Subject: Machining bench on wheels for our test workshop

Hello,

I run the mechanical workshop of a research institute. Test rigs come to us for small cuts, drilling and setting up, and we lose days carrying them between machines. We need one machining bench on a castored trolley that goes to the rig instead.

At one end it must raise a 50 kg fixture, up to 140 mm high, through 650 mm. We change height a few times a week. We need to inch it by 0.1 mm, and it must stay put when let go.

In the middle, a 10 kg workpiece must shift 420 mm lengthwise. It must also tilt by 10 degrees within 8 seconds, only while somebody holds a button, and stay there if the power fails. The same part needs an output turned by hand and geared down 30 to 1.

At the other end, a 5 kg tool must travel 80 mm along the bench against 300 N, and 230 mm up and down against 200 N. Our dial gauges, with 8 mm stems, should read the lengthwise feed. We also want a flat spot for zeroing a height gauge.

It must carry equipment that we already own:
- a 4 kW motor, frame 112M, standing shaft up (we add belts and guards later)
- a 2.2 kW hydraulic power pack (4 l/min, set to 20 bar, about 725 mm long), free for any use on the bench
- a small compressor, with two M8 threads 70 mm apart in its base

Our wall cabinet supplies 400 V, 230 V and 24 V, and holds the starters and the safety relay. An emergency stop must lie within 0.9 m of every hand control.

The bench works indoors. It passes a doorway 1.1 m wide and 2.05 m high, 10 mm sills and a goods lift 2.1 m deep. It may weigh 450 kg.

Our own machine shop builds it. We pour small castings, but nobody is certified to weld, and tooling must pay for itself on one bench. Please keep material and new bought parts under €8,000.

Regards,
Workshop manager

# The design

## Three jobs on one bed

The lift, the tilting work and the tool must keep their places relative to each other while the trolley rolls over sills. I therefore separate a stiff bed from a simple trolley, with four rubber mounts between them.

Load cases:
- 500 N on the lift, at any height
- 100 N on the tilting part, at the far end of its travel
- 300 N along and 200 N up or down at the tool
- about 440 kg on the castors: 375 kg of bench and 65 kg of loads

## Choices that shape the bench

| Question | Taken | Rejected, and why |
|---|---|---|
| Trolley | 40 x 40 x 2 tube in bought clamp fittings | A welded frame needs a certified welder |
| Bed | Four steel channels, 126 high, in back-to-back pairs | Two trolley tubes would sag 1.7 mm under 2.4 kN spread over 1,190 mm; the channels sag 0.03 mm |
| Lift | Hand-cranked screw jack | An oil ram is faster, but a plain valve can't inch it by 0.1 mm |
| Tilt | Oil ram on the owned power pack | An electric actuator would be bought whole, with its drive; here the pump is owned, and only ram, valve and hoses are bought |

The bed's top is at 802 mm. Two wider channels lie on it and reach 400 mm past the castor line to carry the tool.

The foot bars are the hardest-worked tubes. A castor at its full 200 kg, with its trail, acts 211 mm from the rail: 1,960 N x 211 mm / 3,600 mm³ = 115 MPa. A jolt of twice that nearly reaches the yield of S235, so these two bars are S355.

## Lifting 50 kg without a brake

A Tr24x5 screw rises through a bronze worm wheel that is also its nut. The worm has 4 starts and the wheel 20 teeth, so one turn of the handwheel lifts 1 mm, and 0.1 mm is 36 degrees. The screw's lead angle is 4.2 degrees against a friction angle of about 7, so it holds itself.

The carriage runs on two 40 mm posts, with one ball bushing on each. Two more posts and the top ties close the tower. An idle slide on the second pair hangs loosely from the jack plate and rises with it.

One bushing per post resists tilting poorly, so the fixture's four M8 threads surround the jack's axis. I estimate that a load 100 mm off centre works each bushing like 3.4 kN, against a static rating of 6.35 kN.

A slip coupling set to 0.7 N m limits the push to about 1.3 kN if a load meets the top ties. At full height 764 mm of screw stands free. It would buckle at π² x 210,000 x 5,750 / 764² = 20 kN.

## What each movement needs and gets

| Movement | Needs | Gets |
|---|---|---|
| Lift | 500 N plus about 250 N of slides; 750 N x 1 mm / 2π / 0.3 = 0.4 N m | 4.5 N at the 89 mm rim radius |
| Tilt | About 0.22 kN at the ram, 598 mm from the pivot | 1,134 mm² x 2 MPa = 2.27 kN |
| Feed, Tr16x3 | 300 N, about 0.5 N m | 12 N at the 41 mm handle radius |
| Column, Tr14x3 | 200 N plus about 80 N of tool and slide, about 0.4 N m | 10 N at the same radius |

## Tilting and staying there

An aluminium beam sits on a cast iron table that swings on a 20 mm pin. The ram is pinned to the beam, so it holds both ways. Check valves shut the oil in when the button is released or the current fails. A regulator passes 1.4 l/min, which moves the piston about 20 mm/s.

The 10 kg workpiece rides on two 12 mm rods. Only the front rod guides; the rear one just carries. Between them, 21 mm above the slide, a 25 mm shaft, turned with a hexagon key, drives a bought 30:1 worm gearbox.

## Keeping the tool's base square

An open channel bends sideways easily. Two 20 mm cross webs join the overhang's channels under the saddle. I estimate 0.04 mm of give per kN with them and 1 mm without, still to be tested.

The saddle runs on cast iron dovetail ways, with adjustable bronze strips. It carries two 30 mm posts, and one of them houses the column screw. A clamp that slides on the front way holds the dial gauge along the feed, with its tip on the saddle's end. A 150 mm disc on the bed is the flat spot for the height gauge.

## Materials and processes for a single bench

| Pieces | Material | Process |
|---|---|---|
| Trolley tubes | S235; foot bars S355 | Sawn, drilled, zinc plated |
| Bed and overhang channels | S235 | Sawn, both flanges skimmed to one height |
| Post, top and carriage plates | S235 | Laser cut, then drilled and tapped |
| Tower posts | Hardened shaft steel | Sawn, chamfered |
| Post and column clamps, bushing blocks | 6061-T6 | Milled |
| Beam, bearers, tool bar | 6061-T6 | Sawn flat or square bar, drilled; the beam's neck is milled |
| Worm, feed screw, pins | C45 | Turned, running faces ground |
| Worm wheel, nuts, bushes | Phosphor bronze | Turned; the wheel is also hobbed |
| Ways, gibs, tilting table | Cast iron | Milled from continuously cast bar |
| Jack housing | Cast iron | Sand cast with 2 degrees of draft, then machined |

Most shapes stay close to stock sections, because one bench can't repay tooling. Castors, mounts, bushings, ram, valve, gearbox, slip coupling, jack handwheel and lead screws for jack and column are bought.

## Cables, hoses and stops

All power and control cables meet at a keyed inlet beside the compressor. The power pack's cable is tied along a lower rail. Two hoses join the pack to the valve under the ram, and a third feeds the rod side. Earth bonds bridge the rubber mounts.

Three stop buttons are wired in series: one in each side of the overhang and one in the rear of the bed near the jack's handwheel. The upright motor has no belt guard yet, so a key switch locks it off.

## Building and servicing it

1. Build one end frame, slide on rails, uprights and power pack, then close the other end.
2. Assemble the bed aside and bolt it to the mounts.
3. Clock the ways parallel, tighten them, then ream and dowel them through the channels.
4. Fit the saddle, the column and the gauge clamp, then the beam.
5. Fit the jack and tower. Tighten the post heads with the carriage at the top, so that they take up the posts' true centres.

To remove the power pack, take off its torque arm, hoses, straps, and cable with its ties, slacken one side upright and slide it along its rails. The pack then comes out at the rear.

## Check against the request

Some changes called for below aren't in the model yet: it still has the cast jack housing with its hobbed worm wheel, and it lacks the sill wedges and the screens, or the moving of parts, that must protect hands round the beam.

| Target | Verdict |
|---|---|
| 50 kg, 140 mm high, through 650 mm | Met: 738 mm of travel; at 650 mm there is room for 154 mm of height under the ties' screws |
| Inch by 0.1 mm, stay put | Met: 36 degrees of the wheel; self-locking screw |
| Workpiece travel 420 mm | Met: 485 mm |
| 10 kg on the workpiece slide | To be tested: see the rods below |
| Tilt 10 degrees in 8 s, only while a button is held, and hold without power | Met by calculation: 12 degrees; 10 take about 5 s; hold-to-run buttons and check valves |
| Output 30 to 1 | Met: a 30:1 gearbox, turned with a 10 mm hexagon key |
| 5 kg tool, 80 and 230 mm | Met: 90 and 258 mm |
| 300 N and 200 N at the tool | Met for drive force; stiffness is weak, see below |
| Dial gauge reads the feed | Met: its clamp has an 8 mm bore and is locked anywhere along the front way, and the tip rests on the saddle's end. It reads only the gauge's own travel, usually 10 mm; for the rest of the 90 mm the clamp is moved. On the tool block the gauge would have no fixed stop for its tip and would have to touch the rig |
| Flat spot | Met in size, with the height gauge's mast behind the beam, where 81 + 75 - 100 = 56 mm of the disc lies free. Its flatness must still be specified |
| Owned equipment carried | Met in fit: bolts at 190 x 140 mm for the 112M feet, straps round the 725 mm pack, bolts 70 mm apart for the compressor |
| Stop within 0.9 m | Met: √(0.37² + 0.74²) = 0.83 m at worst, from the grip of the column's handwheel with the saddle right out |
| Doorway, goods lift | Met: 967 wide, 1,830 high, 1,846 long |
| 10 mm sills | Missed without wedges, to be tested with them: 41 mm is clear under the jack's stem cover, but one wheel, with a quarter of 440 kg on it, needs about 1,080 N x 30 / 40 = 0.8 kN to climb, too much to push. Two loose wedges 10 mm high and 150 mm long must travel with the bench; a pair of wheels then needs 2 x 1,080 N x 10 / 150 = 0.14 kN plus rolling drag |
| 450 kg | 375 kg estimated; to be weighed |
| Supplies from the wall cabinet | Met: all three come in at the inlet |
| No welding | Met: all joints are bolted, clamped, pressed, pinned or strapped |
| Indoor use | Met: tubes are zinc plated and steel plates painted; bare posts and ways need only oil |
| Tooling repaid by one bench | Missed for the jack, see below |
| €8,000 | Not costed; clamp fittings, stock sections and the owned power pack serve it, but a priced parts list must show it before anything is ordered |

Weak spots, all still open:
- Raising the lift by 650 mm takes 650 turns, about 11 minutes at 60 rpm. It has no scale. I have to ask the workshop whether both will do.
- With the slide at the top, 300 N bends the column at least 150 x 352³ / (3 x 193,000 x 23,500) = 0.5 mm. Cut with the slide low. How much bending the cuts allow at the top is still to be asked; if it is less, the posts must be thicker.
- The 12 mm rods could sag 1.0 mm under 10 kg, the slider and their own weight at mid-span if their ends were free to turn, and the slider clears the beam by only 1 mm. The 40 mm end blocks should reduce this, to about a quarter if they held the ends rigidly. If the loaded slider still touches, thicker rods must replace these.
- The shaft runs above the slide, so the workpiece needs a fixture that straddles it, which has yet to be designed.
- The beam comes down under power. It has no packer, because it would close fully onto one: the ram bottoms and stops the beam 930 - 802 = 128 mm above the bed, where an arm needs 120 mm (ISO 13854). The setting disc is 28 mm high, which leaves a hand its 100 mm under the beam; 35 mm would leave 93. The hold-to-run button and a low downward pressure (643 mm² x 0.5 MPa = 0.3 kN, on top of about 0.2 kN of weight) limit the danger but don't remove it. The 100 mm is still missed in at least nine places: 60 mm over the pivot brackets, 87 mm under the beam's low end at full tilt, 26 mm between its pillow block and the lift plate there, 37 mm between that low end and the carriage packers beside it, 27 mm between the beam and the overhang, 35 mm between the beam's tail plate and the gauge clamp, 59 mm between the beam and the heads of the upright motor's bolts, 12 mm between the ram's lower fork and the ram plate, and 15 mm between the level beam and the saddle at the inner end of its feed. How to screen these places, or which parts to move, has to be worked out before anything is built.
- The jack housing needs a pattern for one casting, and the worm wheel needs a hob, which one bench hardly repays. A self-locking catalogue jack with 1 mm of lift a turn must replace them. It has to be chosen first, because its feet, worm shaft and screw end set the bearers, the outrigger, the crank shaft and the jack plate. The handwheel would need a pattern too, so it is a catalogue wheel. The prices of jack and wheel count towards the €8,000 and are still to be asked.
- The trolley should roll only with the lift down. Winding it down is slow, so some will roll it raised. I estimate the centre of mass at 870 mm for the bench with its slides up and 1,710 mm for the 50 kg, together 970 mm. The upright motor and a load 100 mm off centre shift it (32 x 317 + 50 x 100) / 425 = 36 mm sideways. With the wheels swung inward the bench then tips at arctan((315 - 36 - 36) / 970) = 14 degrees. Wheeled equipment is usually tested at 10, so the castors can stay where they are, but the bench must pass that test, raised and loaded, before release.

design.py (build123d, millimetres) builds the pieces and their assembly, and ends with product, the parts list, where each made piece names the folder of its shop programs. Its other words: bodies: what moves as one, the first standing still; joins: how the copies of a body hold; joints: a tree, each at 0 in the pose drawn; stops: copies that meet at the end of a range; loops: pins that close a linkage; couples: gears, screws, belts and cables; cables: drawn only; order: each copy with the way it comes from, and how far; show: about six seconds of the product at work; carries: the load of its use; yearly: how many are made in a year; spec: the ratings, loads, sizes and flows of such a product; drives: what moves each axis; tools: tool points with their payload; unit: two parts of one bought reducer or screw; tolerances: datums, sizes and fits that matter, by piece. Part 1 of 5:

FILE: design.py
"""Machining bench on a castored trolley: lift tower, tilting beam, feed saddle and tool column."""

import math
from collections import namedtuple

from build123d import *


UP, DOWN, LEFT, RIGHT, FRONT, REAR = (0, 0, 1), (0, 0, -1), (-1, 0, 0), (1, 0, 0), (0, -1, 0), (0, 1, 0)
BOTH = (-1, 1)
CUT = Mode.SUBTRACT
PITCH = {4: 0.7, 5: 0.8, 6: 1, 8: 1.25, 10: 1.5, 12: 1.75, 16: 2}
CORE = {4: 3.3, 5: 4.2, 6: 5, 8: 6.8, 10: 8.5, 12: 10.2, 16: 14}
CLEAR = {4: 4.5, 5: 5.5, 6: 6.6, 8: 9, 10: 11, 12: 13.5}
RUN = 0.04  # play of a running fit, taken off the shaft
TIGHT = 0.06  # interference of a pressed bush
LEAD_IN = 0.5
PACKING_T = 2  # of the plates that are ground at assembly to bring a shaft into line
WASHER_T, END_WASHER = {8: 1.6, 10: 2}, (24, 5)

# Trolley
TUBE, TUBE_WALL, TUBE_R = 40, 2, 3
CROSSING = 45  # between the two tubes in a cross clamp
SPAN = 1190  # between the end frames
RAIL_Y, RAIL_LEN, CROSS_LEN, TIE_LEN = 140, 1310, 700, 340
FOOT_Z, TOP_Z = 190, 590
LOW_Z, HIGH_Z = FOOT_Z + CROSSING, TOP_Z - CROSSING
SLEEVE, SLEEVE_LEN, TEE_FLOOR, TEE_REACH = 56, 60, 25, 95
SIDE_XS = (160, 830)
TIES = ((258, HIGH_Z - CROSSING), (763, HIGH_Z + CROSSING))
MOTOR_TUBE_Y, MOTOR_TUBE_Z, MOTOR_TUBE_LEN = -RAIL_Y - CROSSING, 545, 850
ARM_Z, ARM_LEN = 315, 300
ARM_X = SPAN + TEE_FLOOR + ARM_LEN / 2
FLANGE_DROP, FLANGE_T, FLANGE_HOLES = 50, 10, (60, 80)
CASTOR_Y, CASTOR_PLATE_T, WHEEL_D, WHEEL_W, TRAIL = 315, 4, 100, 32, 36
CASTOR_Z = FOOT_Z - FLANGE_DROP
PEDAL_X, PEDAL_Z, PEDAL_SWING = 34, -33, 10
CASTORS = ((0, -CASTOR_Y, 270), (0, CASTOR_Y, 185), (SPAN, -CASTOR_Y, 315), (SPAN, CASTOR_Y, 130))  # x, y, heading
MOUNT_Y, MOUNT_H, MOUNT_FLANGE_T, MOUNT_HOLES = 280, 56, 8, 70
EARTH_Y, LUG_T, LUG_LEN, CABLE_TIE_XS = -222, 1, 26, (1020, 1080)

# Bed and overhang
PLATE_T, PLATE_W, MOUNT_PLATE_LEN = 10, 100, 660
MOUNT_Z = TOP_Z + TUBE / 2 + MOUNT_H
BED_Z = MOUNT_Z + PLATE_T
CHANNEL_STOCK, CHANNEL_W, CHANNEL_WALL, BED_LEN, WEB_Y = 127, 38, 5, 1270, 103
SKIM = 0.5  # milled off each flange, so that the ways and the pivot brackets stand on flat seats of one height
CHANNEL_H, CHANNEL_FLANGE = CHANNEL_STOCK - 2 * SKIM, CHANNEL_WALL - SKIM
BED_TOP = BED_Z + CHANNEL_H
BED_EDGE = WEB_Y + CHANNEL_W
INNER_Y, OUTER_Y, BOLT_ROWS = WEB_Y - 22, WEB_Y + 22, 50
OVER_X0, OVER_LEN, OVER_W = 1015, 575, 64  # its inner end
OVER_X1, OVER_TOP = OVER_X0 + OVER_LEN, BED_TOP + CHANNEL_H
END_PLATE_W, END_BOLT_XS = 160, (1455, 1535)
OVER_WEB_Y = BED_EDGE - OVER_W
# Two cross webs tie the overhang's channels into one base under the saddle's travel; the feed screw passes in a notch
CROSS_WEB_XS, CROSS_WEB_H, CROSS_WEB_T, CROSS_WEB_SCREW_ZS, NOTCH_W, NOTCH_DEPTH, NOTCH_R = (1370, 1553), 120, 20, (-46, 38, 52), 40, 66, 12
DISC_X, DISC_D, DISC_H = 648, 150, 28  # a hand has 100 between it and the beam

# Tower
POST_D, POST_LEN = 40, 1000
LIFT_X, IDLE_Y, LIFT_Y = 330, 233, 283
POSTS = ((0, IDLE_Y), (LIFT_X, LIFT_Y))
POST_Z = BED_TOP + PLATE_T
POST_TOP = POST_Z + POST_LEN
SHORT_PLATE, LONG_PLATE = 550, 650
TOP_TIE_Y, TOP_TIE_HOLES = 97, (60, 64)
Clamp = namedtuple("Clamp", "bore boss height flange flange_t holes screw lug pinch_y pinch_zs")
POST_CLAMP = Clamp(POST_D, 54, 68, 90, 12, 64, 8, 28, 34, (32, 56))
SLIT = 2
BLOCK_LEN, BLOCK_W, BLOCK_BASE, BLOCK_NOSE, BLOCK_SHOULDER, BLOCK_HOLES = 91, 120, 45, 40, 20, (90, 61)
BUSHING_D, BUSHING_LEN, WIPER_T = 62, 80, 5  # ball bushing 40 x 62 x 80, ISO 10285
IDLE_Z, LIFT_Z = POST_Z + POST_CLAMP.height + 1 + BLOCK_LEN / 2, 958
IDLE_PLATE_LEN, LIFT_PLATE_LEN = 590, 690
LIFT_FACE = LIFT_X - BLOCK_BASE - PLATE_T
BAR_W, BAR_LEN, BAR_H, BAR_SCREW_Y, BAR_SINK, BAR_BOLT_Y = 40, 350, 20, 70, 9, 30
BAR_Z = LIFT_Z + PLATE_W / 2 - BAR_H
FIXTURE_HOLES = (90, 76)  # M8 threads in the jack plate for the feet of the load's fixture, so that the load stands over the jack
JACK_PLATE_LEN = 212
LINK_X, LINK_Z, LINK_SIZE, LINK_SCREW_Y = 74, 962, (18, 60, 30), 20
# The idle slide hangs in the link by a shoulder screw, ISO 7379. The jack's flange stands 6 behind its head, so it can't back out of its 16 of thread
LINK_PIN_D, LINK_PIN_LEN, LINK_PIN_HEAD, LINK_PIN_THREAD = 12, 30, (18, 9), (10, 16)
PACKER_X, PACKER_Y, PACKER_LEN, PACKER_W = 337, 167, 175, 60
PACKER_H = LIFT_Z - PLATE_W / 2 - POST_Z

# Screw jack
JACK_X, JACK_Z = 145, BED_TOP + TUBE
JACK_BASE_X, JACK_W, JACK_BASE_T, JACK_H, JACK_D = (-58, 98), 110, 14, 83, 90
JACK_FEET_X, JACK_FEET_Y = (-42, 82), 42
WORM_X, WORM_Z, BARREL_R = 40, 41, 28
JACK_RIB_T, JACK_RIB = 12, ((-57, 10), (-42, 38), (60, 56), (96, 10))  # a rib down the middle, from the barrel and the body to the ends of the foot
MODULE, TEETH, STARTS, HELIX, BACKLASH, GEAR_W = 2.5, 20, 4, 22.9, 0.25, 18  # 1 mm of lift a turn
WORM_D, WORM_ROOT, WORM_LEAD, WORM_TIP, WORM_ANGLE, WORM_LEN = 30.6, 19.4, 34.1, 2, 43, 44
WORM_SEAT_Y, WORM_STUB_D, WORM_END, WORM_PIN_Y = 41, 12, 90, 78
BALL_BORE, BALL_D, BALL_W = 15, 35, 11  # 6202
THRUST_BORE, THRUST_D, THRUST_H = 35, 52, 12  # 51107
THRUST_LOW, THRUST_HIGH = WORM_Z - GEAR_W / 2 - THRUST_H, WORM_Z + GEAR_W / 2 + THRUST_H
ROOM_D, ROOM_FLOOR, HUB_ENDS = 70, 27, (-26, 33)
CAP_H, CAP_RIM, CAP_SPIGOT, CAP_PCD = 17, 9, 26, 80
COVER_D, COVER_T, COVER_PCD, COVER_SPIGOT, SEAL_D, SEAL_T = 54, 5, 45, 2.9, 23, 3
STEM_D, STEM_WALL, STEM_LEN, STEM_SOCKET = 42, 2, 810, 13
STEM_PITCH, STEM_THREAD, STEM_RELIEF = 1.5, 16, (42.5, 2.5)  # the stem cover screws into the housing, M42 x 1.5 with thread lock, until its end seats
JACK_SCREW_D, JACK_PITCH, JACK_SCREW_LEN, SPIGOT_D, SPIGOT_LEN = 24, 5, 823, 16, 34  # Tr24x5, ISO 2904; it locks itself
STOP_D, STOP_H, STOP_PIN_DROP, JACK_PIN_LEN = 34, 22, 9, 32
HEAD_D, HEAD_T, HEAD_HUB_D, HEAD_H, HEAD_PCD, HEAD_PIN_Z = 90, 12, 36, 36, 66, 10
HEAD_Z = BAR_Z - PLATE_T - HEAD_H
BEARER_Y0, BEARER_LEN = -BED_EDGE, 471
OUTRIGGER_Y, OUTRIGGER_T, OUTRIGGER_R = 315, 30, 22
BUSH_BORE, BUSH_D, BUSH_LEN = 20, 25, 30
CRANK_SEAT_Y, CRANK_SEAT_D, KEY_LEN = 361, 16, 25  # the handwheel's rim runs 27 clear of the lift plate
# The rated load takes 0.4 N m at the worm. The coupling slips at 0.7 N m, so the jack pushes with 1.3 kN at most when a load meets the top ties
SLIP_Y0, SLIP_LEN, SLIP_D, SLIP_HUB_D, SLIP_HUB_LEN, SLIP_SOCKET = 62, 80, 40, 20, 24, 30
STUB_LEN, SLIP_PIN = WORM_END - SLIP_Y0, WORM_PIN_Y - SLIP_Y0
CRANK_Y0 = SLIP_Y0 + SLIP_LEN - STUB_LEN
BIG_RIM_R, BIG_RIM_D, BIG_HUB_D, BIG_HUB, BIG_BOSS_H = 89, 22, 40, (-22, 14), 12
BIG_Y = CRANK_SEAT_Y - BIG_HUB[0]

# Tilting beam
PIVOT_X, PIVOT_Z, ROCKER_W, ROCKER_TOP, ROCKER_TABLE, ROCKER_R = 477, 825, 116, 105, 160, 92
SLOT_XS, SLOT_W, SLOT_THROAT, SLOT_HEAD, SLOT_DEPTH, T_BOLT_Y = (-53, 0, 53), 12, 10, 20, 19, 35  # T-slot 12, DIN 650
BRACKET_R, BRACKET_T, BRACKET_BOLT_X = 68, 35, 40
BRACKET_Y = ROCKER_W / 2 + 0.2 + BRACKET_T / 2
PIVOT_LEN = 190
BEAM_X0, BEAM_LEN, BEAM_W, BEAM_T = 340, 770, 200, 30
NECK_X, NECK_W, NECK_R = 988, 100, 10.5  # the beam's end swings 27 clear of the overhang
BEAM_Z = PIVOT_Z + ROCKER_TOP
BEAM_TOP = BEAM_Z + BEAM_T
PILLOW_XS, PILLOW_H, PILLOW_HOLES, PILLOW_FOOT = (368, 963), 36.5, 105, 15  # UCP 205; at full tilt the first stays 25 from the lift plate
PAD_LEN, PAD_H, ROD_D, ROD_Y = 40, 20, 12, 85
ROD_LEN = PILLOW_XS[1] - PILLOW_XS[0] + PAD_LEN
ROD_Z = BEAM_TOP + PAD_H / 2
SLIDER_X, SLIDER_LEN, SLIDER_Z, SLIDER_RELIEF = 655, 70, (-9, 13), 100
LINER_D, LINER_LEN = 14, 15  # bushes 12 x 14 x 15, ISO 3547
SHAFT_D, SHAFT_X0, SHAFT_LEN, SHAFT_KEY_LEN = 25, 355, 660, 20
SOCKET_AF, SOCKET_DEPTH = 10, 12  # for the hexagon key that turns the line shaft
SHAFT_Z = BEAM_TOP + PAD_H + PILLOW_H
SHAFT_KEY_X = SHAFT_X0 + SHAFT_LEN - 13
GEARBOX_X, GEARBOX_CENTRES, GEARBOX_HOLES, GEARBOX_RATIO = 1067, 63, (60, 70), 30
TAIL_X0, TAIL_LEN, TAIL_PIN_X, THRUST_PAD_X0, THRUST_PAD_LEN = 1005, 320, 1310, 1020, 110
RAM_X, RAM_LEN, RAM_D, RAM_PCD, RAM_FLANGE_T, RAM_STROKE = 1075, 220, 57, 74, 12, 125
PISTON_D, PISTON_H, PISTON_Z, PLUNGER_D, PLUNGER_TOP, PLUNGER_STUD, RAM_PORT_Z = 38, 25, -190, 25, 4, 18, -50
FORK_PIN_D, FORK_W, FORK_GAP, FORK_DEPTH, FORK_REACH, FORK_NOSE = 12, 24, 12.2, 24, 48, 14  # DIN 71752 G 12 x 24
CLIP_GROOVE, CLIP_D, CLIP_T = 9, 18.5, 1.1  # DIN 6799
PUSH_ZS = (MOUNT_Z + PLUNGER_TOP + FORK_REACH, BEAM_Z - PLATE_T - FORK_REACH)
PUSH_W, PUSH_T = 24, 12

# Feed saddle
WAY_X, WAY_LEN, WAY_W, WAY_H, WAY_EDGE, WAY_BOLT_PITCH = 1355, 470, 45, 34, 140, 80
WAY_BOLT_Y, WAY_SINK, WAY_DOWEL_X, WAY_DOWEL, WAY_PILOT = 113, (18, 11), 160, (8, 36), 7
WAY_LAND, DOVETAIL, REBATE = 8, 9, 10  # the outer edge is undercut at 45 degrees
WAY_TOP = OVER_TOP + WAY_H
SADDLE_X, SADDLE_LEN, SADDLE_W, SADDLE_T, GIB_W, GIB_H = 1490, 170, 320, 25, 20, 31
GIB_SCREW_XS, GIB_PIN_X, GIB_PIN = (-61, -18, 18, 61), 48, (6, 50)  # four screws from below and two spring pins hold each gib against the lock's 5 kN
GIB_WALL, STRIP_H, STRIP_BACK, STRIP_DIMPLE, ADJUSTER_PITCH, GIB_PLAY = 14, 10, 5, 1.5, 36, 0.03  # set screws take up the play
SADDLE_TOP = WAY_TOP + SADDLE_T
FEED_Z, FEED_D, FEED_PITCH, FEED_X0, FEED_COLLAR = 880, 16, 3, 1420, (24, 8)  # Tr16x3, ISO 2904
TR_CLEARANCE = 0.25  # between crest and root of a trapezoidal thread, ISO 2904
FEED_BLOCK_T, FEED_BLOCK_W, FEED_BLOCK_H, FEED_BLOCK_BOLT_Y = 25, 120, 106, 40
NUT_X, NUT_LEN, NUT_D, NUT_FLANGE, HANGER_W, HANGER_SCREW_Y = 1500, 30, 25, (34, 6), 50, 15
# The feed and column screws each run between two thrust bearings, which the lock nut on the keyed handwheel draws up until the end play is gone
JOURNAL_D, FLANGED_D, FLANGED_LEN, FLANGED_RIM = 10, 16, 10, (24, 2)
RACE_D, RACE_H, RACE_ROOM, RACE_SUNK = 24, 9, 25, 8  # 51100
SPACER_D, SPACER_LEN = 34, 53
SMALL_D, SMALL_H, SMALL_HUB_D, SMALL_RIM_H, SMALL_FLOOR, SMALL_HANDLE_R = 100, 38, 32, 14, 30, 41
SMALL_KEY, SMALL_KEY_LEN, SMALL_KEY_Z, SMALL_KEYSEAT, SMALL_KEYWAY, STUD_LEN = 3, 16, 18, 1.8, 6.4, 14  # DIN 6885
FEED_WHEEL_X = OVER_X1 + FLANGED_RIM[1] + RACE_H - RACE_SUNK + SPACER_LEN
FEED_SHOULDER_X = OVER_X1 - FEED_BLOCK_T - FLANGED_RIM[1] - RACE_H

# Tool column
COLUMN_D, COLUMN_BORE, COLUMN_Y, COLUMN_LEN = 30, 24, 120, 505
COLUMN_TOP = SADDLE_TOP + COLUMN_LEN
COLUMN_FOOT = Clamp(COLUMN_D, 42, 62, 70, 10, 52, 6, 22, 26, (28, 50))
BRIDGE_LEN = 330
BRACE_Z, SLIDE_Z = 1085, 1215
CROSS_W, CROSS_H, CROSS_LUG, CROSS_ENDS, CROSS_PINCH, CROSS_STEP = 42, 58, 22, (-36, 66), (-28, 58), 50
CROSS_X, CROSS_D, CROSS_BAR_LEN = 33, 25, 290
COLUMN_SCREW_D, COLUMN_PITCH, COLUMN_NUT_D, COLUMN_NUT_LEN, PLUG_H, PLUG_BORE, DRIVE_FLOOR = 14, 3, 22.8, 36, 15, 10, 8.5  # Tr14x3, root 10.5
# The driven slider alone guides, on two rings; the rear clamp has one short ring that takes no tilt, so the slide can't rack
RING_T, RING_W, RING_GROOVE, RING_ZS, RING_RELIEF = 1.5, 9.7, 10, (-21, 21), 0.6
DRIVE_W, DRIVE_LEN, DRIVE_PLAY, DRIVE_FLANGE, DRIVE_FLANGE_T, DRIVE_SCREW = 6, 26, 0.1, ((-5, 20), (-17, 17)), 4, (15, 11)  # the key from the slider, through the post, into the nut
COLUMN_SLOT_W = 6.2
HOLDER_W, HOLDER_X, HOLDER_Z, HOLDER_R = 50, (26, 90), (-45, 33), 22
TOOL_X, TOOL_LEN, TOOL_H, TOOL_BORE, TOOL_BORE_Z, TOOL_SCREWS = 58, 62, 62, 20, 40, (42, 32)
# The gauge clamp straddles the front way and slides along it. It takes the 8 x 17 stem of a dial gauge, DIN 878, along the feed: the tip stands 21 out, towards the saddle's end, and the case of 58 lies face up over the way
GAUGE_X, GAUGE_CLAMP_T, GAUGE_CLAMP_H, GAUGE_LEG, GAUGE_GAP = 1300, 16, 31, (10, 12), 0.5
GAUGE_STEM_D, GAUGE_STEM_Z = 8, 18

# Motors: IEC 60072 frames 112M and 100L, shaft 28 x 60 with a key of 8
Motor = namedtuple("Motor", "d length shield cowl stator bore stack")
UPRIGHT, LOWER = Motor(222, 320, 45, 90, 170, 104, 130), Motor(195, 350, 35, 115, 150, 92, 130)
MOTOR_X, MOTOR_Z, SHAFT_HEIGHT, FEET_ACROSS, FEET_ZS, FOOT_T = 1015, 1012, 112, 190, (-70, -210), 14
MOTOR_Y = MOTOR_TUBE_Y - TUBE / 2 - SHAFT_HEIGHT
MOTOR_SHAFT_D, MOTOR_SHAFT_LEN, MOTOR_EARTH_Z, PULLEY_D, PULLEY_H = 28, 60, -185, 62, 37
PACK_X, PACK_Z, BELL_D, BELL_LEN, MANIFOLD_LEN, TANK_D, TANK_LEN = 585, 305, 112, 55, 50, 170, 270
FACE_D, FACE_T, FACE_PCD, FACE_SPIGOT, TANK_NECK = 160, 10, 130, (110, 3.5), 120  # IEC B14 face of frame 100
MANIFOLD_W, MANIFOLD_H, MANIFOLD_HOLES, STAY_T, STAY_GRIP = 130, 150, 82, 20, 24  # the torque arm forks over the rear lower rail
COUPLING_D, COUPLING_Z, PUMP_SHAFT_D, PUMP_GEAR_D, PUMP_GEAR_W, PUMP_GEAR_Z = 46, 20, 12, 34, 14, 140
STRAP_XS, STRAP_W, STRAP_T, WRAP_XS, WRAP_LEN, TAIL_DROP = (365, 615), 25, 1.5, (425, 570), 58, 200
HOSE_Y, PACK_PORT_ZS, VALVE_PORT_X, VALVE_PORT_ZS = 98, (30, -10), -57, (-171, -203)
PUMP_X, PUMP_BOLTS, HOOP_X, HOOP_H = 1402, 70, 5, 288
INLET_X, INLET_BOLTS, INLET_BOX, GLAND_LEN = 1323, 40, (70, 38, 102), 22
STATION_X, STATION_Z, STATION_BOX, STATION_SCREWS = 1321, 860, (170, 68, 53), 140  # stop, raise and lower buttons and a key switch, in the rear overhang
# Two more stop buttons: at the front beside the upright motor, and at the rear by the jack's handwheel
STOP_BOX_XS, STOP_BOX, STOP_BOX_SCREWS, STOP_BOX_FLOOR, MUSHROOM_D = (1150, 470), (40, 84, 50), 68, 8, 32

LIFT_RANGE = [0, JACK_Z + WORM_Z + HUB_ENDS[0] - HEAD_Z + JACK_SCREW_LEN]
SLIDER_RANGE = [PILLOW_XS[0] + (PAD_LEN + SLIDER_LEN) / 2 - SLIDER_X, PILLOW_XS[1] - (PAD_LEN + SLIDER_LEN) / 2 - SLIDER_X]
FEED_RANGE = [FEED_X0 - NUT_X + NUT_LEN / 2, FEED_SHOULDER_X - FEED_COLLAR[1] - NUT_X - NUT_LEN / 2 - NUT_FLANGE[1]]
COLUMN_RANGE = [BRACE_Z + CROSS_H - SLIDE_Z, COLUMN_TOP - COLUMN_FOOT.height - CROSS_H / 2 - SLIDE_Z]


# ---------------------------------------------------------------- features

# A hole: its mouth, the way in, the drill, its depth; then a thread and its length, a reamed size, and whether it ends in the metal.
Drill = namedtuple("Drill", "at way d depth tap tap_depth ream blind", defaults=(0, 0, 0, False))


def clear(at, way, size, depth):
    return Drill(at, way, CLEAR[size], depth)


def tapped(at, way, size, depth, blind=False):
    return Drill(at, way, CORE[size], depth + 3 * PITCH[size] * blind, size, depth, 0, blind)


def reamed(at, way, size, depth):
    return Drill(at, way, size - 0.2, depth, ream=size)


def facing(at, way):
    """A plane through a point, with its z along a way."""
    return Plane(at, x_dir=REAR if way[0] else RIGHT, z_dir=way)


def on(at, way=UP, turn=0):
    return facing(at, way).location * Rot(0, 0, turn)


def back(way):
    return tuple(-v for v in way)


def grid(dx, dy, x=0, y=0):
    return [(x + i * dx / 2, y + j * dy / 2) for i in BOTH for j in BOTH]


def ring(pcd, count, start=0):
    return [(pcd / 2 * math.cos(a), pcd / 2 * math.sin(a)) for a in (math.radians(start + 360 * k / count) for k in range(count))]


def block(x, y, z, mode=Mode.ADD, r=0, axis=Axis.Z):
    """A box between three pairs of limits, its edges along an axis rounded by r."""
    box = Solid.make_box(x[1] - x[0], y[1] - y[0], z[1] - z[0], Plane((x[0], y[0], z[0])))
    add(box.fillet(r, box.edges().filter_by(axis)) if r else box, mode=mode)


def about(size):
    return (-size / 2, size / 2)


def rod(d, at, way, length, mode=Mode.ADD):
    add(Solid.make_cylinder(d / 2, length, facing(at, way)), mode=mode)


def hexagon(flats, at, way, height, mode=Mode.ADD):
    with BuildSketch(facing(at, way)) as outline:
        RegularPolygon(flats / 2, 6, major_radius=False)
    extrude(outline.sketch, height, dir=way, mode=mode)


def spun(profile, at=(0, 0, 0), way=UP, mode=Mode.ADD):
    """Revolves (radius, height) corners about a way."""
    plane = facing(at, way)
    section = Face(Wire.make_polygon([plane.from_local_coords((r, 0, z)) for r, z in profile]))
    revolve(section, Axis(at, way), mode=mode)


def drill(holes):
    for h in holes:
        rod(h.ream or (h.tap if h.tap and not h.blind else h.d), h.at, h.way, h.depth, CUT)
        if h.blind:
            spun([(0, h.depth), (h.d / 2, h.depth), (0, h.depth + 0.3 * h.d)], h.at, h.way, CUT)
        if h.blind and h.tap:
            rod(h.tap, h.at, h.way, h.tap_depth, CUT)


def shaft(*steps, start=0, edge=LEAD_IN):
    """The half section of a shaft from (diameter, end) steps, both ends chamfered."""
    corners, z = [], start
    for d, end in steps:
        corners += [(d / 2, z), (d / 2, end)]
        z = end
    (r0, _), (r1, _) = corners[0], corners[-1]
    return [(r0 - edge, start), (r0, start + edge), *corners[1:-1], (r1, z - edge), (r1 - edge, z)]


def turned(outside, bore=0, holes=()):
    """A lathe piece along z, from its outside and a plain bore."""
    with BuildPart() as piece:
        spun([(bore / 2, outside[0][1]), *outside, (bore / 2, outside[-1][1])])
        drill(holes)
    return piece.part


def outline(corners, radii=()):
    """A face in XY from its corners; radii: (corner number, radius)."""
    with BuildSketch() as face:
        Polygon(*corners, align=None)
        for k, r in radii:
            fillet(face.vertices().sort_by_distance((*corners[k], 0))[0], r)
    return face.sketch


def square_tube(length, way=UP, holes=()):
    with BuildPart() as tube:
        with BuildSketch(facing((0, 0, 0), way)):
            RectangleRounded(TUBE, TUBE, TUBE_R)
            RectangleRounded(TUBE - 2 * TUBE_WALL, TUBE - 2 * TUBE_WALL, TUBE_R - TUBE_WALL, mode=CUT)
        extrude(amount=length / 2, both=True)
        drill(holes)
    return tube.part


def plate(size, holes, thickness=PLATE_T):
    """A flat plate about the origin, its underside at z = 0."""
    with BuildPart() as flat:
        with BuildSketch():
            RectangleRounded(*size, 2)
        extrude(amount=thickness)
        drill(holes)
    return flat.part


def through(points, size, kind=clear, thickness=PLATE_T):
    return [kind((x, y, thickness), DOWN, size, thickness) for x, y in points]


def bar(size, holes=()):
    """A sawn bar about the origin, its underside at z = 0."""
    with BuildPart() as piece:
        Box(*size, align=(Align.CENTER, Align.CENTER, Align.MIN))
        drill(holes)
    return piece.part


# ---------------------------------------------------------------- trolley

END_UPRIGHT_LEN, SIDE_UPRIGHT_LEN = TOP_Z - FOOT_Z - 2 * TEE_FLOOR, HIGH_Z - LOW_Z - 2 * TEE_FLOOR
CRUSH_D, CRUSH_LEN = {8: 12, 10: 14}, TUBE - TUBE_WALL  # sleeves that keep a bolt from crushing the tube


def sleeved(at, way, size):
    """A bolt hole through a tube, with room for a sleeve in the wall under the head."""
    return [clear(at, way, size, TUBE), Drill(at, way, CRUSH_D[size] + 0.2, TUBE_WALL)]


MOUNT_TUBE_HOLES = [h for s in BOTH for h in sleeved((0, s * MOUNT_Y, -TUBE / 2), UP, 10)] + sleeved((-TUBE / 2, EARTH_Y, 0), RIGHT, 8)
MOTOR_TUBE_HOLES = [h for z in FEET_ZS for h in sleeved((0, TUBE / 2, MOTOR_Z + z - MOTOR_TUBE_Z), FRONT, 10)]
ARM_HOLES = [h for s in BOTH for h in sleeved((PUMP_X + s * PUMP_BOLTS / 2 - ARM_X, 0, -TUBE / 2), UP, 8)]
ARM_HOLES += [h for s in BOTH for h in sleeved((INLET_X + s * INLET_BOLTS / 2 - ARM_X, -TUBE / 2, 0), REAR, 8)]


def crush_sleeve(size):
    return turned([(CRUSH_D[size] / 2, -CRUSH_LEN), (CRUSH_D[size] / 2, 0)], CLEAR[size])


def make_large_sleeve():
    return crush_sleeve(10)


def make_small_sleeve():
    return crush_sleeve(8)


def make_rail():
    return square_tube(RAIL_LEN, RIGHT)


def make_foot_bar():
    return square_tube(CROSS_LEN, REAR)


def make_mount_tube():
    return square_tube(CROSS_LEN, REAR, MOUNT_TUBE_HOLES)


def make_end_upright():
    return square_tube(END_UPRIGHT_LEN)


def make_side_upright():
    return square_tube(SIDE_UPRIGHT_LEN)


def make_tie_tube():
    return square_tube(TIE_LEN, REAR)


def make_motor_tube():
    return square_tube(MOTOR_TUBE_LEN, UP, MOTOR_TUBE_HOLES)


def make_pump_arm():
    return square_tube(ARM_LEN, RIGHT, ARM_HOLES)


def make_tube_cap():
    inside = TUBE - 2 * TUBE_WALL
    with BuildPart() as cap:
        block(about(TUBE), about(TUBE), (0, 5), r=TUBE_R)
        chamfer(cap.edges().group_by(Axis.Z)[-1], 1.5)
        block(about(inside), about(inside), (-14, 0), r=2)
        block(about(inside - 4), about(inside - 4), (-14, 0), CUT)
    return cap.part


LUG_W, LUG_AT, NUT_H = 24, 36, 6.8
# Pinch bolts of each kind of clamp: where each crosses its slit, and the side of its head
PINCHES = {"Cross clamp": [((0, 0, -LUG_AT), REAR), ((0, 0, CROSSING + LUG_AT), RIGHT)],
           "Tee clamp": [((0, 0, -LUG_AT), REAR), *(((s * LUG_AT, 0, TEE_REACH - 20), REAR) for s in BOTH)],
           "Flange clamp": [((0, 0, LUG_AT), RIGHT)],
           "End collar": [((0, 0, -LUG_AT), REAR)]}


def beside(at, way, distance):
    return tuple(Vector(at) + Vector(way) * distance)


def captive_nuts(kind):
    for at, way in PINCHES[kind]:
        seat = beside(at, way, -LUG_W / 2)
        hexagon(13, seat, back(way), NUT_H)
        rod(8, seat, back(way), NUT_H, CUT)
        drill([clear(seat, way, 8, LUG_W)])


def socket_head(d, at, way, height=2.5):
    rod(d, at, way, height)
    hexagon(d / 2, beside(at, way, height), back(way), height, CUT)


def clamp_sleeve(z, way, lug):
    """A square sleeve along x or y with a slit lug, above (1) or below (-1), and a screw head in each side."""
    lengthwise, axis = about(SLEEVE_LEN), Axis.X if way[0] else Axis.Y
    span = lambda w: (lengthwise, about(w)) if way[0] else (about(w), lengthwise)
    block(*span(SLEEVE), (z - SLEEVE / 2, z + SLEEVE / 2), r=6, axis=axis)
    block(*span(LUG_W), sorted((z + lug * 26, z + lug * 44)), r=5, axis=Axis.Y if way[0] else Axis.X)
    block(*span(SLIT), sorted((z, z + lug * 45)), CUT)
    for side in (FRONT, REAR) if way[0] else (LEFT, RIGHT):
        socket_head(12, beside((0, 0, z), side, SLEEVE / 2), side)


def make_cross_clamp():
    with BuildPart() as clamp:
        clamp_sleeve(0, RIGHT, -1)
        clamp_sleeve(CROSSING, REAR, 1)
        block(about(100), about(TUBE), about(TUBE), CUT)
        block(about(TUBE), about(100), (CROSSING - TUBE / 2, CROSSING + TUBE / 2), CUT)
        captive_nuts("Cross clamp")
    return clamp.part


def make_tee_clamp():
    with BuildPart() as clamp:
        clamp_sleeve(0, RIGHT, -1)
        block(about(SLEEVE), about(SLEEVE), (TUBE / 2, TEE_REACH), r=6)
        for s in BOTH:
            block(sorted((s * 26, s * 44)), about(LUG_W), (TEE_REACH - 34, TEE_REACH - 6), r=5, axis=Axis.Y)
        block(about(90), about(SLIT), (TEE_FLOOR + 15, TEE_REACH), CUT)
        block(about(100), about(TUBE), about(TUBE), CUT)
        block(about(TUBE), about(TUBE), (TEE_FLOOR, TEE_REACH), CUT)
        captive_nuts("Tee clamp")
    return clamp.part


def make_flange_clamp():
    with BuildPart() as clamp:
        clamp_sleeve(0, REAR, 1)
        block(about(80), about(100), (-FLANGE_DROP, FLANGE_T - FLANGE_DROP), r=8)
        block(about(SLEEVE - 8), about(SLEEVE_LEN), (-FLANGE_DROP, -TUBE / 2))
        extrude(Plane.XZ * outline([(-38, -45), (38, -45), (38, -39), (27, -16), (-27, -16), (-38, -39)]), 3, both=True)  # ribs
        block(about(TUBE), about(100), about(TUBE), CUT)
        drill([clear((x, y, -FLANGE_DROP), UP, 8, FLANGE_T) for x, y in grid(*FLANGE_HOLES)])
        captive_nuts("Flange clamp")
    return clamp.part


def make_end_collar():
    with BuildPart() as collar:
        clamp_sleeve(0, RIGHT, -1)
        block(about(100), about(TUBE), about(TUBE), CUT)
        captive_nuts("End collar")
    return collar.part


def make_castor_plate():
    with BuildPart() as top:
        block(about(80), about(100), (-CASTOR_PLATE_T, 0), r=8)
        spun([(0, -CASTOR_PLATE_T), (34, -CASTOR_PLATE_T), (34, -14), (8, -14), (8, -27), (14, -27), (14, -31), (0, -31)])
        drill([clear((x, y, 0), DOWN, 8, CASTOR_PLATE_T) for x, y in grid(*FLANGE_HOLES)])
    return top.part


AXLE_Z = WHEEL_D / 2 - CASTOR_Z


def make_castor_fork():  # with its axle and the pedal's rivet as one piece
    cheek = outline([(-33, -24), (36, -24), (58, -50), (TRAIL + 15, AXLE_Z - 14), (TRAIL - 22, AXLE_Z - 14), (-30, -66)], [(3, 11), (4, 11), (5, 30)])
    with BuildPart() as fork:
        extrude(Plane.XZ * cheek, 23, both=True)
        block((-40, 70), about(40), (-CASTOR_Z, -27), CUT)
        spun([(0, -14), (35, -14), (37, -20), (35, -26.9), (0, -26.9)])
        rod(16.2, (0, 0, -14), DOWN, 20, CUT)
        rod(12, (TRAIL, -30, AXLE_Z), REAR, 62)
        rod(6, (PEDAL_X, -28, PEDAL_Z), REAR, 56)
        for s in BOTH:
            hexagon(17, (TRAIL, s * 23, AXLE_Z), (0, s, 0), 7)
            rod(10, (PEDAL_X, s * 27.2, PEDAL_Z), (0, s, 0), 2)
    return fork.part


def make_castor_pedal():
    with BuildPart() as pedal:
        extrude(Plane.XZ * outline([(28, -28.5), (72, -27), (105, -36), (104, -42), (72, -44), (28, -38)]), 27, both=True)
        extrude(Plane.XZ * outline([(20, -20), (46, -20), (46, -31), (72, -30), (102, -38), (101, -50), (20, -50)]), 24, both=True, mode=CUT)
        block((62, 70), about(24), (-56, -29))
        rod(WHEEL_D, (TRAIL, -WHEEL_W / 2, AXLE_Z), REAR, WHEEL_W, CUT)
        for x, z in ((80, -29.5), (88, -31.7), (96, -33.9)):  # ribs of the tread
            rod(3, (x, -20, z), REAR, 40)
        rod(6.1, (PEDAL_X, -28, PEDAL_Z), REAR, 56, CUT)
    return pedal.part


def make_castor_wheel():
    r, w = WHEEL_D / 2, WHEEL_W / 2
    half = [(6.05, 19.8), (13, 19.8), (15, 8), (r - 16, 8), (r - 13, w), (r - 4, w), (r - 1, w - 3), (r, w - 8)]
    with BuildPart() as wheel:
        spun(half + [(a, -b) for a, b in half[::-1]])
    return wheel.part


def make_mount_housing():
    with BuildPart() as housing:
        block(about(92), about(92), (-MOUNT_FLANGE_T, 0), r=9)
        spun([(26, -MOUNT_FLANGE_T), (38, -MOUNT_FLANGE_T), (35, -22), (14, -22), (14, -19), (26, -19)])
        drill([tapped((x, y, 0), DOWN, 8, MOUNT_FLANGE_T) for x, y in grid(MOUNT_HOLES, MOUNT_HOLES)])
    return housing.part


def make_mount_rubber():
    with BuildPart() as rubber:
        spun([(9, -15), (24, -15), (24, -19), (14, -19), (14, -22), (32, -22), (27, -28), (30, -34), (9, -34)])
    return rubber.part


def make_mount_base():
    with BuildPart() as base:
        spun([(0, -12), (22, -12), (22, -15), (9, -15), (9, -34), (35, -34), (35, -44), (30, -51), (19, -MOUNT_H), (0, -MOUNT_H)])
        rod(10, (0, 0, -MOUNT_H), UP, 18, CUT)
    return base.part


# ---------------------------------------------------------------- bed

rows = lambda x: (x - BOLT_ROWS / 2, x + BOLT_ROWS / 2)
BED_GRID = grid(BOLT_ROWS, 2 * INNER_Y) + grid(BOLT_ROWS, 2 * OUTER_Y)
BEARER_XS = [JACK_X + x for x in JACK_FEET_X]
OVER_BOLT_XS = (*rows(RAM_X), rows(SPAN)[1])
WAY_BOLT_XS = [(k - 2.5) * WAY_BOLT_PITCH for k in range(6)]
OVER_X, END_PLATE_X, FEED_BLOCK_X = OVER_X0 + OVER_LEN / 2, OVER_X1 - END_PLATE_W / 2, OVER_X1 - FEED_BLOCK_T / 2


def flange_hole(x, y, face, size=10):
    """A hole in a channel's top (1) or bottom (-1) flange."""
    return clear((x, y, face * CHANNEL_H / 2), (0, 0, -face), size, CHANNEL_FLANGE)


def stop_box_taps(x, side):
    return [tapped((x, 0, s * STOP_BOX_SCREWS / 2), (0, side, 0), 4, CHANNEL_WALL) for s in BOTH]


# Where a screw's head lies inside a channel, the other flange has a hole too, for the key
def bed_holes(side, outer):
    """Holes of a bed channel about the middle of its back; side: -1 front, 1 rear."""
    y = (OUTER_Y - WEB_Y) * side * (1 if outer else -1)
    both = [*rows(0), *rows(SPAN)] + ([*rows(RAM_X)] if outer else [PIVOT_X - BRACKET_BOLT_X, PIVOT_X + BRACKET_BOLT_X] + [DISC_X] * (side > 0))
    high = [*rows(LIFT_X)] + BEARER_XS * outer
    return ([flange_hole(x - SPAN / 2, y, -1) for x in both] + [flange_hole(x - SPAN / 2, y, 1) for x in both + high]
            + stop_box_taps(STOP_BOX_XS[1] - SPAN / 2, side) * (outer and side > 0))


def overhang_holes(side):
    y, way_y = side * (OUTER_Y - OVER_WEB_Y), side * (WAY_BOLT_Y - OVER_WEB_Y)
    holes = [flange_hole(x - OVER_X, y, face) for face in BOTH for x in OVER_BOLT_XS + END_BOLT_XS] + [flange_hole(WAY_X + x - OVER_X, way_y, 1) for x in WAY_BOLT_XS]
    holes += [clear((x - OVER_X, 0, z), (0, side, 0), 8, CHANNEL_WALL) for x in CROSS_WEB_XS for z in CROSS_WEB_SCREW_ZS]
    station = [clear((STATION_X + s * STATION_SCREWS / 2 - OVER_X, 0, STATION_Z - BED_TOP - CHANNEL_H / 2), REAR, 4, CHANNEL_WALL) for s in BOTH]
    return holes + (station if side > 0 else stop_box_taps(STOP_BOX_XS[0] - OVER_X, side))


def overhang_dowels(side):
    """The flange comes to assembly without these holes: they are drilled and reamed through the way, once that is clocked and tight."""
    return [reamed((WAY_X + s * WAY_DOWEL_X - OVER_X, side * (WAY_BOLT_Y - OVER_WEB_Y), CHANNEL_H / 2), DOWN, WAY_DOWEL[0], CHANNEL_FLANGE) for s in BOTH]


def channel(length, width, toward, holes):
    with BuildPart() as piece:
        block(about(length), sorted((0, toward * width)), about(CHANNEL_H))
        block(about(length), sorted((toward * CHANNEL_WALL, toward * width)), about(CHANNEL_H - 2 * CHANNEL_FLANGE), CUT)
        drill(holes)
    return piece.part


def make_front_outer_channel():
    return channel(BED_LEN, CHANNEL_W, -1, bed_holes(-1, True))


def make_front_inner_channel():
    return channel(BED_LEN, CHANNEL_W, 1, bed_holes(-1, False))


def make_rear_inner_channel():
    return channel(BED_LEN, CHANNEL_W, -1, bed_holes(1, False))


def make_rear_outer_channel():
    return channel(BED_LEN, CHANNEL_W, 1, bed_holes(1, True))


def make_front_overhang():
    return channel(OVER_LEN, OVER_W, -1, overhang_holes(-1) + overhang_dowels(-1))


def make_rear_overhang():
    return channel(OVER_LEN, OVER_W, 1, overhang_holes(1) + overhang_dowels(1))


def cross_web_outline():
    top = CROSS_WEB_H / 2
    half = [(OVER_WEB_Y, -top), (OVER_WEB_Y, top), (NOTCH_W / 2, top), (NOTCH_W / 2, top - NOTCH_DEPTH)]
    return outline(half + [(-x, y) for x, y in half[::-1]], [(k, NOTCH_R if k in (3, 4) else 1) for k in range(8)])


CROSS_WEB_TAPS = [tapped((s * OVER_WEB_Y, z, CROSS_WEB_T / 2), (-s, 0, 0), 8, 18, True) for s in BOTH for z in CROSS_WEB_SCREW_ZS]


def make_cross_web():
    return profiled(cross_web_outline(), CROSS_WEB_T, CROSS_WEB_TAPS)


def flange_grid(y, clamp=POST_CLAMP):
    return [p for s in BOTH for p in grid(clamp.holes, clamp.holes, 0, s * y)]


TIE_GRID = [p for s in BOTH for p in grid(*TOP_TIE_HOLES, 0, s * TOP_TIE_Y)]
BLOCK_GRID = lambda y: [p for s in BOTH for p in grid(BLOCK_HOLES[1], BLOCK_HOLES[0], 0, s * y)]
JACK_PLATE_X = LIFT_FACE - JACK_PLATE_LEN / 2
TAIL_X, THRUST_PAD_X = TAIL_X0 + TAIL_LEN / 2, THRUST_PAD_X0 + THRUST_PAD_LEN / 2
BRIDGE_BUSH = reamed((0, -COLUMN_Y, PLATE_T), DOWN, FLANGED_D, PLATE_T)

# Flat plates: size and holes
MOUNT_PLATE = (PLATE_W, MOUNT_PLATE_LEN), through([p for s in BOTH for p in grid(MOUNT_HOLES, MOUNT_HOLES, 0, s * MOUNT_Y)], 8) + through(BED_GRID, 10, tapped) + through([(0, EARTH_Y)], 8, tapped)
SHORT_POST_PLATE = (PLATE_W, SHORT_PLATE), through(BED_GRID, 10) + through(flange_grid(IDLE_Y), 8, tapped)
LONG_POST_PLATE = (PLATE_W, LONG_PLATE), through(BED_GRID, 10) + through(flange_grid(LIFT_Y), 8, tapped)
SHORT_TOP_PLATE = (PLATE_W, SHORT_PLATE), through(TIE_GRID, 8) + through(flange_grid(IDLE_Y), 8, tapped)
LONG_TOP_PLATE = (PLATE_W, LONG_PLATE), through(TIE_GRID, 8) + through(flange_grid(LIFT_Y), 8, tapped)
TOP_TIE = (LIFT_X + PLATE_W, PLATE_W), through([p for s in BOTH for p in grid(*TOP_TIE_HOLES, s * LIFT_X / 2)], 8, tapped)
IDLE_PLATE = (PLATE_W, IDLE_PLATE_LEN), through(BLOCK_GRID(IDLE_Y), 8) + through([(IDLE_Z - LINK_Z, 0)], LINK_PIN_THREAD[0], tapped)
LIFT_PLATE = (PLATE_W, LIFT_PLATE_LEN), through(BLOCK_GRID(LIFT_Y), 8) + through([((BAR_H - PLATE_W) / 2, s * BAR_SCREW_Y) for s in BOTH], 8, tapped)
JACK_PLATE = (JACK_PLATE_LEN, PLATE_W), through([(JACK_X + x - JACK_PLATE_X, y) for x, y in [(0, 0), *ring(HEAD_PCD, 4)]] + [((JACK_PLATE_LEN - BAR_W) / 2, s * BAR_BOLT_Y) for s in BOTH]
                                                + [(LINK_X - JACK_PLATE_X, s * LINK_SCREW_Y) for s in BOTH], 8) + through(grid(*FIXTURE_HOLES, JACK_X - JACK_PLATE_X), 8, tapped)
END_PLATE = (END_PLATE_W, 2 * BED_EDGE), through([(x - END_PLATE_X, s * OUTER_Y) for x in END_BOLT_XS for s in BOTH], 10, tapped) + through([(FEED_BLOCK_X - END_PLATE_X, s * FEED_BLOCK_BOLT_Y) for s in BOTH], 10)
RAM_PLATE = (PLATE_W, 2 * BED_EDGE), through(grid(BOLT_ROWS, 2 * OUTER_Y), 10, tapped) + through(ring(RAM_PCD, 4, 45), 8) + [Drill((0, 0, PLATE_T), DOWN, PISTON_D + 4, PLATE_T)]
TAIL_PLATE = (TAIL_LEN, PLATE_W), through(grid(*GEARBOX_HOLES, GEARBOX_X - TAIL_X), 8) + through([(TAIL_PIN_X - TAIL_X, 0)], 6)
THRUST_PAD = (THRUST_PAD_LEN, PLATE_W), through(grid(*GEARBOX_HOLES, GEARBOX_X - THRUST_PAD_X), 8) + through([(RAM_X - THRUST_PAD_X, 0)], 12)
BRIDGE = (PLATE_W, BRIDGE_LEN), through(flange_grid(COLUMN_Y, COLUMN_FOOT), 6, tapped) + [BRIDGE_BUSH]


def make_mount_plate():
    return plate(*MOUNT_PLATE)


def make_short_post_plate():
    return plate(*SHORT_POST_PLATE)


def make_long_post_plate():
    return plate(*LONG_POST_PLATE)


def make_short_top_plate():
    return plate(*SHORT_TOP_PLATE)


def make_long_top_plate():
    return plate(*LONG_TOP_PLATE)


def make_top_tie():
    return plate(*TOP_TIE)


def make_idle_plate():
    return plate(*IDLE_PLATE)


def make_lift_plate():
    return plate(*LIFT_PLATE)


def make_jack_plate():
    return plate(*JACK_PLATE)


def make_end_plate():
    return plate(*END_PLATE)


def make_ram_plate():
    return plate(*RAM_PLATE)


def make_tail_plate():
    return plate(*TAIL_PLATE)


def make_thrust_pad():
    return plate(*THRUST_PAD)


def make_bridge():
    return plate(*BRIDGE)


PACKER = PACKER_LEN, PACKER_W, PACKER_H
DISC = shaft((DISC_D, DISC_H), edge=2)
DISC_HOLES = [tapped((0, 0, 0), UP, 10, 18, True)]


def make_carriage_packer():
    return bar(PACKER)


def make_setting_disc():
    return turned(DISC, holes=DISC_HOLES)


# ---------------------------------------------------------------- tower

POST = shaft((POST_D, POST_LEN), edge=1)


def make_post():
    return turned(POST)


def clamp_flange(c):
    with BuildSketch() as flange:
        RectangleRounded(c.flange, c.flange, c.screw)
    return flange.sketch


def clamp_boss(c):
    with BuildSketch() as boss:
        Circle(c.boss / 2)
        Rectangle(c.lug, c.flange / 2 - 1, align=(Align.CENTER, Align.MIN))
        fillet(boss.vertices().filter_by(lambda v: 0 < v.Y < c.boss / 2 and abs(v.X) > 1), c.screw + 0.5)
        fillet(boss.vertices().group_by(Axis.Y)[-1], 3)
    return boss.sketch


def clamp_feet(c):
    return [clear((x, y, c.flange_t), DOWN, c.screw, c.flange_t) for x, y in grid(c.holes, c.holes)]


def pinch_holes(at, way, size, lug):
    """A clearance hole as far as the slit, and a thread beyond it."""
    mouth = Vector(at) - Vector(way) * (lug / 2)
    return [clear(tuple(mouth), way, size, lug / 2), tapped(tuple(mouth), way, size, lug)]


def clamp_pinch(c):
    return [h for z in c.pinch_zs for h in pinch_holes((0, c.pinch_y, z), RIGHT, c.screw, c.lug)]


def flange_clamp(c):
    with BuildPart() as clamp:
        extrude(clamp_flange(c), c.flange_t)
        extrude(clamp_boss(c), c.height)
        spun([(0, 0), (c.bore / 2, 0), (c.bore / 2, c.height - LEAD_IN), (c.bore / 2 + LEAD_IN, c.height), (0, c.height)], mode=CUT)
        block(about(SLIT), (0, c.flange), (0, c.height), CUT)
        drill(clamp_feet(c) + clamp_pinch(c))
    return clamp.part


def make_post_clamp():
    return flange_clamp(POST_CLAMP)


def block_outline():
    half = [(BLOCK_BASE, BLOCK_W / 2), (-BLOCK_SHOULDER, BLOCK_W / 2), (-BLOCK_SHOULDER, 33), (-BLOCK_NOSE, 21)]
    return outline([(x, -y) for x, y in half[::-1]] + half, [(k, 2) for k in (2, 3, 4, 5)] + [(k, 8.5) for k in (1, 6)])


BLOCK_BOLT_HOLES = [clear((BLOCK_BASE, y, z), LEFT, 8, BLOCK_BASE + BLOCK_SHOULDER) for y, z in grid(*BLOCK_HOLES)]
BLOCK_LOCK = tapped((0, -BLOCK_W / 2, 0), REAR, 8, (BLOCK_W - BUSHING_D) / 2 + 1)


def make_bushing_block():
    with BuildPart() as housing:
        extrude(block_outline(), BLOCK_LEN / 2, both=True)
        r, h = BUSHING_D / 2, BLOCK_LEN / 2
        spun([(0, -h), (r + LEAD_IN, -h), (r, LEAD_IN - h), (r, h - LEAD_IN), (r + LEAD_IN, h), (0, h)], mode=CUT)
        drill(BLOCK_BOLT_HOLES + [BLOCK_LOCK])
    return housing.part


def make_ball_bushing():
    return turned(shaft((BUSHING_D, BUSHING_LEN / 2), start=-BUSHING_LEN / 2, edge=1), POST_D + RUN)

def make_wiper():  # a steel ring in a 1 mm rubber skin, with a lip that wipes the post; solid here and just clear of the post
    with BuildPart() as seal:
        spun([(POST_D / 2 + 0.05, 3), (24, 0), (BUSHING_D / 2 + 0.15, 0), (BUSHING_D / 2 + 0.15, WIPER_T), (POST_D / 2 + 0.05, WIPER_T)])
    return seal.part


TOOL_BAR = (BAR_W, BAR_LEN, BAR_H), [tapped((0, s * BAR_BOLT_Y, 0), UP, 8, BAR_H) for s in BOTH] + [clear((-BAR_W / 2, s * BAR_SCREW_Y, BAR_H / 2), RIGHT, 8, BAR_W) for s in BOTH]
BAR_SINKS = [Drill((-BAR_W / 2, s * BAR_SCREW_Y, BAR_H / 2), RIGHT, 14, BAR_SINK) for s in BOTH]


def make_tool_bar():
    return bar(TOOL_BAR[0], TOOL_BAR[1] + BAR_SINKS)


LINK_FOOT = BAR_Z - PLATE_T - LINK_SIZE[2]
LIFT_LINK = LINK_SIZE, ([tapped((0, s * LINK_SCREW_Y, LINK_SIZE[2]), DOWN, 8, 18, True) for s in BOTH]
                        + [Drill((-LINK_SIZE[0] / 2, 0, LINK_Z - LINK_FOOT), RIGHT, LINK_PIN_D + 0.3, LINK_SIZE[0])])  # loose, so that the two pairs of posts don't fight


def make_lift_link():
    return bar(*LIFT_LINK)


def make_link_pin():
    top = LINK_PIN_LEN + LINK_PIN_HEAD[1]
    with BuildPart() as pin:
        add(turned(shaft((LINK_PIN_THREAD[0], 0), (LINK_PIN_D, LINK_PIN_LEN), (LINK_PIN_HEAD[0], top), start=-LINK_PIN_THREAD[1], edge=1)))
        hexagon(6, (0, 0, top), DOWN, 5, CUT)
    return pin.part


# ---------------------------------------------------------------- screw jack

DRAFT = 2
JACK_FEET = [clear((x, s * JACK_FEET_Y, JACK_BASE_T), DOWN, 8, JACK_BASE_T) for x in JACK_FEET_X for s in BOTH]
JACK_CAP_TAPS = [tapped((x, y, JACK_H), DOWN, 5, 13, True) for x, y in ring(CAP_PCD, 4, 45)]
COVER_RING = ring(COVER_PCD, 3, 90)
JACK_COVER_TAPS = {s: [tapped((WORM_X + x, s * JACK_W / 2, WORM_Z + z), (0, -s, 0), 4, 9, True) for x, z in COVER_RING] for s in BOTH}
NIPPLE_X = -46.8
NIPPLE_TAP = tapped((NIPPLE_X, 0, WORM_Z), RIGHT, 6, -NIPPLE_X - ROOM_D / 2 + 1)  # grease goes straight to the wheel's teeth
JACK_BORES = [(STEM_D, 0, STEM_SOCKET), (STEM_RELIEF[0], STEM_SOCKET - STEM_RELIEF[1], STEM_SOCKET), (THRUST_BORE, STEM_SOCKET, THRUST_LOW), (THRUST_D, THRUST_LOW, ROOM_FLOOR), (ROOM_D, ROOM_FLOOR, JACK_H)]


def inside_corners(part):
    """The edges of a solid at which two faces meet in a hollow."""
    def hollow(edge):
        point = edge.position_at(0.5)
        normals = [face.normal_at(point) for face in part.faces() if any(edge.is_same(e) for e in face.edges())]
        return len(normals) == 2 and normals[0].dot(normals[1]) < 0.98 and part.is_inside(point + (normals[0] - normals[1]).normalized() * 0.3)
    return part.edges().filter_by(hollow)


def jack_rib(lean):
    flank = [(JACK_RIB_T / 2, 0), (JACK_RIB_T / 2 - lean * JACK_H, JACK_H)]
    with BuildPart() as rib:
        extrude(Plane.XZ * outline(JACK_RIB[::-1]), JACK_RIB_T, both=True)
        extrude(Plane.YZ * outline(flank + [(-y, z) for y, z in flank[::-1]]), JACK_W, both=True, mode=Mode.INTERSECT)
        fillet(rib.edges().filter_by(lambda e: abs(e.center().Y) > 1 and e.center().Z > JACK_BASE_T), 3)
    return rib.part


def jack_casting(stock=0):
    """The housing's outside as cast, with machining stock on its foot, top and sides."""
    lean = math.tan(math.radians(DRAFT))
    barrel = outline([(WORM_X + s * (BARREL_R + lean * (WORM_Z + BARREL_R - z)), z) for s, z in ((-1, 0), (1, 0), (1, WORM_Z + BARREL_R), (-1, WORM_Z + BARREL_R))], [(2, BARREL_R - 0.5), (3, BARREL_R - 0.5)])
    side = JACK_W / 2 + stock
    with BuildPart() as casting:
        with BuildSketch(Plane.XY.offset(-stock)):
            with Locations((sum(JACK_BASE_X) / 2, 0)):
                RectangleRounded(JACK_BASE_X[1] - JACK_BASE_X[0], JACK_W + 11, 14)
        extrude(amount=JACK_BASE_T + stock, taper=DRAFT)
        spun([(0, 0), (JACK_D / 2 + lean * JACK_H, 0), (JACK_D / 2 - lean * stock, JACK_H + stock), (0, JACK_H + stock)])
        extrude(Plane.XZ * barrel, side + 2.4, both=True)
        for s in BOTH:
            extrude(Plane.YZ * outline([(s * (side + 2.4 * bool(stock)), -5), (s * (side + 20), -5), (s * (side + 20), 100), (s * (side - 1.2 * bool(stock)), 100)]), 200, both=True, mode=CUT)
        fillet(inside_corners(casting.part), 3)
        add(jack_rib(lean))
        fillet(inside_corners(casting.part), 3)
    return casting.part


def make_jack_housing():
    r = BALL_D / 2
    with BuildPart() as housing:
        add(jack_casting())
        for d, z0, z1 in JACK_BORES:
            rod(d, (0, 0, z0), UP, z1 - z0, CUT)
        spun([(0, 0), (r + LEAD_IN, 0), (r, LEAD_IN), (r, JACK_W - LEAD_IN), (r + LEAD_IN, JACK_W), (0, JACK_W)], (WORM_X, -JACK_W / 2, WORM_Z), REAR, CUT)
        drill(JACK_FEET + JACK_CAP_TAPS + JACK_COVER_TAPS[-1] + JACK_COVER_TAPS[1] + [NIPPLE_TAP])
    return housing.part


CAP_SEAT = THRUST_HIGH + 0.25 - JACK_H
CAP_OUTSIDE = [(ROOM_D / 2 - 1, -CAP_SPIGOT), ((ROOM_D - RUN) / 2, 1 - CAP_SPIGOT), ((ROOM_D - RUN) / 2, 0), (JACK_D / 2, 0), (JACK_D / 2, CAP_RIM - 1), (JACK_D / 2 - 1, CAP_RIM), (34, CAP_RIM), (22, CAP_H)]
CAP_INSIDE = [(THRUST_D / 2, -CAP_SPIGOT), (THRUST_D / 2, CAP_SEAT), (THRUST_BORE / 2, CAP_SEAT), (THRUST_BORE / 2, -7), (12.5, -7), (12.5, CAP_H)]
CAP_HOLES = [clear((x, y, CAP_RIM), DOWN, 5, CAP_RIM) for x, y in ring(CAP_PCD, 4, 45)]


def make_jack_cap():
    with BuildPart() as cap:
        spun(CAP_OUTSIDE + CAP_INSIDE[::-1])
        drill(CAP_HOLES)
    return cap.part


COVER = shaft((BALL_D - RUN, 0), (COVER_D, COVER_T), start=-COVER_SPIGOT)
COVER_BORE, COVER_RECESS = BALL_BORE + 0.5, 28
COVER_HOLES = [clear((x, y, COVER_T), DOWN, 4, COVER_T) for x, y in COVER_RING]
